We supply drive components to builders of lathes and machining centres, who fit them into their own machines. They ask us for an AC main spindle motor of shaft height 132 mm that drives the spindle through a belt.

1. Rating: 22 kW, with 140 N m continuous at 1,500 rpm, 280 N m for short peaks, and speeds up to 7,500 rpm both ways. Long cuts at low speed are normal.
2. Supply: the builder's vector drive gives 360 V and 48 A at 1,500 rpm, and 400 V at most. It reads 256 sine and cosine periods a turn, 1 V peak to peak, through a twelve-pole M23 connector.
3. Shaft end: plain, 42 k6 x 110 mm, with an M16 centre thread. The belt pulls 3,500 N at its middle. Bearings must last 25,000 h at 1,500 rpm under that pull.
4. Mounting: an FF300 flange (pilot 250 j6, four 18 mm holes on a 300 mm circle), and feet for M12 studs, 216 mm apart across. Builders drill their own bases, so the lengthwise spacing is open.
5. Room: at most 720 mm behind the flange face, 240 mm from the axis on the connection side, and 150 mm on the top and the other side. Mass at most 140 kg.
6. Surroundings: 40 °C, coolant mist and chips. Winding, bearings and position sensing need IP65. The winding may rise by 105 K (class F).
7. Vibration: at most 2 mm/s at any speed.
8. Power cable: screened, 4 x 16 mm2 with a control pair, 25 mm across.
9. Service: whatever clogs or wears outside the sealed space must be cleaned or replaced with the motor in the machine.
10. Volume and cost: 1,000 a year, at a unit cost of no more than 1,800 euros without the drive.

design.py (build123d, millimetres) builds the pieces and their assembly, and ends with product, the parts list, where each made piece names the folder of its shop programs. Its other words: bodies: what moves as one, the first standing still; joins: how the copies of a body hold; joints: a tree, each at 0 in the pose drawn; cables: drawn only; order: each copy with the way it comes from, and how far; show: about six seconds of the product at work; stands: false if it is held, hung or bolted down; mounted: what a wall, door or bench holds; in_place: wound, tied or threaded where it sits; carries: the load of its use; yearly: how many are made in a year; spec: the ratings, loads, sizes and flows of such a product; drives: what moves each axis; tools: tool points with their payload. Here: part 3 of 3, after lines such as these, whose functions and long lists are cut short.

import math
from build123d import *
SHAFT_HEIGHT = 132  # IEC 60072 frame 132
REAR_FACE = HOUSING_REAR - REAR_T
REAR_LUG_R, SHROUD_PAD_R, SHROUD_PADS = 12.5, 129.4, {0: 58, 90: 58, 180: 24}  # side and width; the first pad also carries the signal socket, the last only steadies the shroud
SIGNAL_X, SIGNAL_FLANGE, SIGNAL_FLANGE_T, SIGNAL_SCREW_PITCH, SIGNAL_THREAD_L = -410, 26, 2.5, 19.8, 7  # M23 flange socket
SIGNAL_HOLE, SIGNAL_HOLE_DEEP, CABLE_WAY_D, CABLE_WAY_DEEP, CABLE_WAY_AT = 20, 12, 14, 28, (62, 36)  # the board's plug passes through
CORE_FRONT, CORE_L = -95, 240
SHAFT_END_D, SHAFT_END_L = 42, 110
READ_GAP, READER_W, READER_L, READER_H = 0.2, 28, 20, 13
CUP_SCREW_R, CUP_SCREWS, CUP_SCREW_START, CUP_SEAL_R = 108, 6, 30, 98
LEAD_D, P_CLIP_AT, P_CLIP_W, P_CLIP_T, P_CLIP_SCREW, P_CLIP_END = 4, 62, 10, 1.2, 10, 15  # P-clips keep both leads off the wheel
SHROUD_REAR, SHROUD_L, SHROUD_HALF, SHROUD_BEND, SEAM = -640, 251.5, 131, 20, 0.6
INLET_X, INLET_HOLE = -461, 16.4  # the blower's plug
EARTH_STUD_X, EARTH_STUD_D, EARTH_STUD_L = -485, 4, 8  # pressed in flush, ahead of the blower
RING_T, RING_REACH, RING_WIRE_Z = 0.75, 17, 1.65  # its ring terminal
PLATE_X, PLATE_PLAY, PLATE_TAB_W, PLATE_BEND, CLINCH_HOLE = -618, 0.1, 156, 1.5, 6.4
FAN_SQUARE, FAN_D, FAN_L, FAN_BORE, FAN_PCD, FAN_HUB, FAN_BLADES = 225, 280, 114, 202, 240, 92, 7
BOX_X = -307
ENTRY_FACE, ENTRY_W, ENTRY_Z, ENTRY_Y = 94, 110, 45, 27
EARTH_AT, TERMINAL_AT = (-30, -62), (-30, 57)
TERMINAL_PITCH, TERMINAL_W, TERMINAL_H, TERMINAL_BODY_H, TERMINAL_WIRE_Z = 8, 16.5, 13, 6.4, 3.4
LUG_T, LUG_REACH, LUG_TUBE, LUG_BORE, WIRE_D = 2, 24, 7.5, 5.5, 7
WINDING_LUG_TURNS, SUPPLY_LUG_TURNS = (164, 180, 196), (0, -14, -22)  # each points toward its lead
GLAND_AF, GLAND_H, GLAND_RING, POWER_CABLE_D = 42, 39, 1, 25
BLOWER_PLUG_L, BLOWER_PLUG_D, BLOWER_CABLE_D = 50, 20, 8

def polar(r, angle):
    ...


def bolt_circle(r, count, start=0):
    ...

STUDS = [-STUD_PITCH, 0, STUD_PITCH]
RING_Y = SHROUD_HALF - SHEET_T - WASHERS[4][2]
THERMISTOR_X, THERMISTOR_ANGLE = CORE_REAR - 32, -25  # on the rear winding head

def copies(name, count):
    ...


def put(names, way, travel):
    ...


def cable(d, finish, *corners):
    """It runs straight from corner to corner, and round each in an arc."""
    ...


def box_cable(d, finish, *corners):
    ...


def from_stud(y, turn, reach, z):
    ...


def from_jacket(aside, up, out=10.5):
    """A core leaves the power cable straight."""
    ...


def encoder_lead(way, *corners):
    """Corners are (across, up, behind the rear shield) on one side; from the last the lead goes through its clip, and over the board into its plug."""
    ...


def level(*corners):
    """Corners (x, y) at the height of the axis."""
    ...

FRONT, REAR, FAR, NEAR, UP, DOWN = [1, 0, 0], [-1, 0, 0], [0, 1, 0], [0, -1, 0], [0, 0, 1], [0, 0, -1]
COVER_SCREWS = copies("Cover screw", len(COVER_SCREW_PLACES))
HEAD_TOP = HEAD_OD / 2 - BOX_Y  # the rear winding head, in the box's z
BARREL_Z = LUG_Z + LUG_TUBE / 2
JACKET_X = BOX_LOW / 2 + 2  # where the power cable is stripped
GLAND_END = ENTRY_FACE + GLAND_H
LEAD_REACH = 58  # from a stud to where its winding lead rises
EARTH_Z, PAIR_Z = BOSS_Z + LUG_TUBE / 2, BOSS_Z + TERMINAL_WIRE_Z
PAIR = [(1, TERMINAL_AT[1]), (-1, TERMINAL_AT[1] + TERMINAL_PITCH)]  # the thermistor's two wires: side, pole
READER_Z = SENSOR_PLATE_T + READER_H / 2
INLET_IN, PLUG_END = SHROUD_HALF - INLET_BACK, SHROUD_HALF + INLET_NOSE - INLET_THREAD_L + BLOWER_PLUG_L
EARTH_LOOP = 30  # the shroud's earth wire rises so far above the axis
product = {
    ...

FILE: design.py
    # Rails, all from the machine's cabinet, whose stop circuit makes the drive brake and then cuts its output:
    #   U V W PE  fused vector drive, 3 x 400 V at most, 48 A, 95 A peak: power cable, gland, 16 mm2 cores, studs, winding leads; earth screw in the box
    #   thermistor  the drive's temperature input, 5 V, 1 mA, which trips at 155 C: the power cable's control pair, terminal strip, two wires
    #   blower  mains 3 x 400 V and earth, 0.3 A, by a motor protection switch: blower cable, M12 plug and inlet, blower lead; earth stud in the shroud
    #   encoder  the drive's encoder port, 5 V, 40 mA, sine and cosine 1 Vpp: M23 socket, signal lead, board J2; board J1, head lead, head
    "cables": [
        box_cable(POWER_CABLE_D, "#3fa79f plastic", (JACKET_X, -ENTRY_Y, ENTRY_Z), (GLAND_END + 12, -ENTRY_Y, ENTRY_Z), (GLAND_END + 32, -ENTRY_Y, ENTRY_Z + 4)),
        *[box_cable(WIRE_D, "black plastic", *from_jacket(*core), *[from_stud(y, turn, reach, BARREL_Z + LUG_T) for reach in (LUG_REACH + 7, LUG_REACH)])
          for y, turn, core in zip(STUDS, SUPPLY_LUG_TURNS, ((-4, 4), (4, 4), (4, -4)))],
        box_cable(WIRE_D, "#9ab52a plastic", *from_jacket(-4, -4), (24, EARTH_AT[1], EARTH_Z), (EARTH_AT[0] + LUG_REACH, EARTH_AT[1], EARTH_Z)),
        *[box_cable(WIRE_D, colour, from_stud(y, turn, LEAD_REACH, HEAD_TOP), from_stud(y, turn, LEAD_REACH, BARREL_Z), from_stud(y, turn, LUG_REACH, BARREL_Z))
          for y, turn, colour in zip(STUDS, WINDING_LUG_TURNS, ("black plastic", "brown plastic", "grey plastic"))],
        *[box_cable(1.6, "white plastic", *from_jacket(-side, PAIR_Z - ENTRY_Z, 26 + side), (JACKET_X - 26 - side, pole, PAIR_Z), (TERMINAL_AT[0] + TERMINAL_W / 2, pole, PAIR_Z)) for side, pole in PAIR],
        *[box_cable(1.6, "white plastic", *[(THERMISTOR_X - BOX_X + side, y, z) for y, z in ((35.7, HEAD_TOP - 4.9), (4.5, HEAD_TOP + 6), (4.5, PAIR_Z), (pole, PAIR_Z))], (TERMINAL_AT[0] - TERMINAL_W / 2, pole, PAIR_Z))
          for side, pole in PAIR],
        encoder_lead(-1, (READER_W / 2, 50, READER_Z), (P_CLIP_AT, 50, READER_Z)),
        encoder_lead(1, *[(*at, REAR_FACE - SIGNAL_X) for at in ((SHROUD_PAD_R - 10, 0), (92, 0), CABLE_WAY_AT)], (*CABLE_WAY_AT, 8), (P_CLIP_AT, 20, 8)),
        cable(6, "black rubber", *level((PLATE_X + FAN_L, 30), (PLATE_X + FAN_L + 20, 30), (PLATE_X + FAN_L + 20, 76), (INLET_X, 104), (INLET_X, INLET_IN))),
        cable(2.5, "#9ab52a plastic", *level((INLET_X - 5.5, INLET_IN), (INLET_X - 5.5, 108)), (INLET_X - 5.5, 108, SHAFT_HEIGHT + EARTH_LOOP),
              *[(EARTH_STUD_X, RING_Y - RING_WIRE_Z, SHAFT_HEIGHT + up) for up in (EARTH_LOOP, RING_REACH)]),
        cable(BLOWER_CABLE_D, "#b9805a plastic", *level((INLET_X, PLUG_END), (INLET_X, PLUG_END + 10))),
    ],
    "order": [
        {"group": "stator", "steps": [
            {"put": ["Stator lamination-1"]},
            put("Slot liners-1", FRONT, CORE_L + 20),
            {"put": ["Winding-1"], "in_place": "wound"},
            put("Slot wedges-1", FRONT, CORE_L + 70),
            put("Thermistor-1", [0, *polar(1, THERMISTOR_ANGLE)], 30),
        ]},
        {"group": "rotor core", "steps": [{"put": ["Rotor lamination-1"]}, put("Cage-1", FRONT, CORE_L + 30)]},  # the cage is cast in place
        {"group": "rotor", "steps": [
            {"put": ["Shaft-1"]},
            put("Balance disc-1", REAR, 380),
            put("@rotor core", REAR, 380),
            put("Balance disc-2", REAR, 120),
            put("Balance screw-1", FRONT, 20),
            put("Balance screw-2", REAR, 20),
            put("Bearing cap-1", FRONT, 180),
            put(["Front bearing inner ring-1", "Front bearing outer ring-1"], FRONT, 170),
            put("Front circlip-1", FRONT, 140),
            put(["Rear bearing inner ring-1", "Rear bearing outer ring-1"], REAR, 60),
            put("Rear circlip-1", REAR, 40),
            put("Front shield-1", FRONT, 180),
            put(copies("Cap screw seal", 4), FRONT, 20),
            put(copies("Cap screw", 4), FRONT, 70),
            put("Labyrinth ring-1", FRONT, 130),
        ]},
        {"group": "rear end", "steps": [{"put": ["Rear shield-1"]}, put("Socket O-ring-1", FAR, 15), put("Signal socket-1", FAR, 20), put(copies("Socket screw", 4), FAR, 25), put("Wave spring-1", FRONT, 50)]},
        {"group": "sensor", "steps": [{"put": ["Sensor plate-1"]}, put("Encoder head-1", REAR, 20), put(copies("Head screw", 2), REAR, 25)]},
        {"group": "board", "steps": [{"put": ["Signal board-1"]}, put(copies("Board socket", 2), REAR, 15)]},
        {"group": "terminals", "steps": [{"put": ["Terminal board-1"]}, put(copies("Stud", 3), NEAR, 35), put(copies("Stud thin nut", 3), FAR, 25)]},
        {"group": "blower", "steps": [
            {"put": ["Blower plate-1"]},
            put("Clinch nut-1", NEAR, 10),
            put(["Clinch nut-2", "Clinch nut-3"], DOWN, 10),
            put("Clinch nut-4", FAR, 10),
            put(["Blower frame-1", "Blower rotor-1"], FRONT, 20),
            put("Blower guard-1", REAR, 30),
            put(copies("Blower screw", 4), REAR, 30),
        ]},
        {"group": "shroud", "steps": [
            {"put": ["Shroud-1"]},
            put("Shroud stud-1", FAR, 15),
            put("Seam strap-1", DOWN, 20),
            put(copies("Seam screw", 2), UP, 20),
            put("@blower", REAR, 120),
            put("Plate screw-1", FAR, 20),
            put(["Plate screw-2", "Plate screw-3"], UP, 20),
            put("Plate screw-4", NEAR, 20),
            put("Blower inlet-1", NEAR, 25),
            put("Inlet nut-1", FAR, 20),
            *[put(f"Shroud {name}-1", NEAR, 15) for name in ("washer", "earth terminal", "spring washer", "nut")],
        ]},
        {"put": ["Housing-1"]},
        put("@stator", REAR, 360),
        put("Snap ring-1", REAR, 70),
        put("Stator key-1", FAR, 30),
        put(["Dowel-1", "Front O-ring-1"], FRONT, 20),
        put(["Dowel-2", "Rear O-ring-1"], REAR, 20),
        put("@rotor", FRONT, 420),
        put(copies("Tie rod", 4), REAR, 440),
        put("@rear end", REAR, 80),
        put(copies("Tie nut", 4), REAR, 25),
        put("Encoder wheel-1", REAR, 25),
        put("Clamp disc-1", REAR, 10),
        put(copies("Wheel screw", 3), REAR, 20),
        put("@sensor", REAR, 30),
        put(copies("Sensor washer", 2), REAR, 25),
        put(copies("Sensor screw", 2), REAR, 30),
        put(copies("Board spacer", 2), REAR, 30),
        put("@board", REAR, 30),
        put(copies("Board screw", 2), REAR, 30),
        put(copies("Board plug", 2), REAR, 25),
        *[put(copies(name, 2), REAR, 30) for name in ("Cable clip", "Clip washer", "Clip screw")],
        put("Cover O-ring-1", REAR, 30),
        put("Encoder cover-1", REAR, 40),
        put(copies("Encoder cover screw", CUP_SCREWS), REAR, 45),
        *[put(f"Duct cover-{k + 1}", [0, *way], 60) for k, way in enumerate(bolt_circle(1, 4, 45))],
        put(COVER_SCREWS[:6], FAR, 30),
        put(COVER_SCREWS[6:12], UP, 30),
        put(COVER_SCREWS[12:], NEAR, 30),
        put(copies("Underside screw", 6), DOWN, 30),
        put("Box gasket-1", FAR, 20),
        put(copies("Gasket stop", 4), FAR, 20),
        put("Terminal box-1", FAR, 30),
        put(copies("Box screw", 4), FAR, 90),
        put("@terminals", FAR, 50),
        put(copies("Terminal board screw", 2), FAR, 60),
        put("Thermistor terminal-1", FAR, 50),
        put(copies("Thermistor terminal screw", 2), FAR, 50),
        put(copies("Winding lug", 3), FAR, 40),
        put(["Power gland-1", "Blanking plug-1"], FRONT, 20),
        put([*copies("Supply lug", 3), "Earth lug-1"], FAR, 50),
        put([*copies("Stud washer", 3), "Earth washer-1"], FAR, 50),
        put([*copies("Stud spring washer", 3), "Earth spring washer-1"], FAR, 50),
        put([*copies("Stud nut", 3), "Earth screw-1"], FAR, 55),
        put("Lid gasket-1", FAR, 10),
        put("Box lid-1", FAR, 20),
        put(copies("Lid screw", 4), FAR, 35),
        put("@shroud", REAR, 90),
        put(["Shroud screw-1", "Shroud screw-2"], FAR, 20),
        put(["Shroud screw-3", "Shroud screw-4"], UP, 20),
        put("Blower plug-1", FAR, 20),
        put("Rating plate-1", [0, *polar(1, 45)], 20),
    ],
    "show": [
        {"move": {"blower": 720}, "seconds": 1},
        {"move": {"spindle": 1800, "blower": 3600}, "seconds": 3, "steady": True},
        {"move": {"spindle": 720, "blower": 5400}, "seconds": 2},
    ],
    "carries": [{"on": ["Shaft-1"], "newtons": 3500}],
    "stands": False,
    "mounted": ["Front shield-1", "Rear shield-1"],
    "spec": {
        "grams": 125000,
        "size": [SHAFT_END_L - SHROUD_REAR, None, None],
        "volts": 400,
        "watts": 22000,
        "mates": [["Front shield-1", "PCD 300"], ["Shaft-1", "M16"]],
        "loads": [{"on": "Shaft-1", "newtons": 3500, "way": DOWN, "at": [SHAFT_END_L / 2, 0, SHAFT_HEIGHT]}, {"joint": "spindle", "newton_metres": 280}],
    },
}
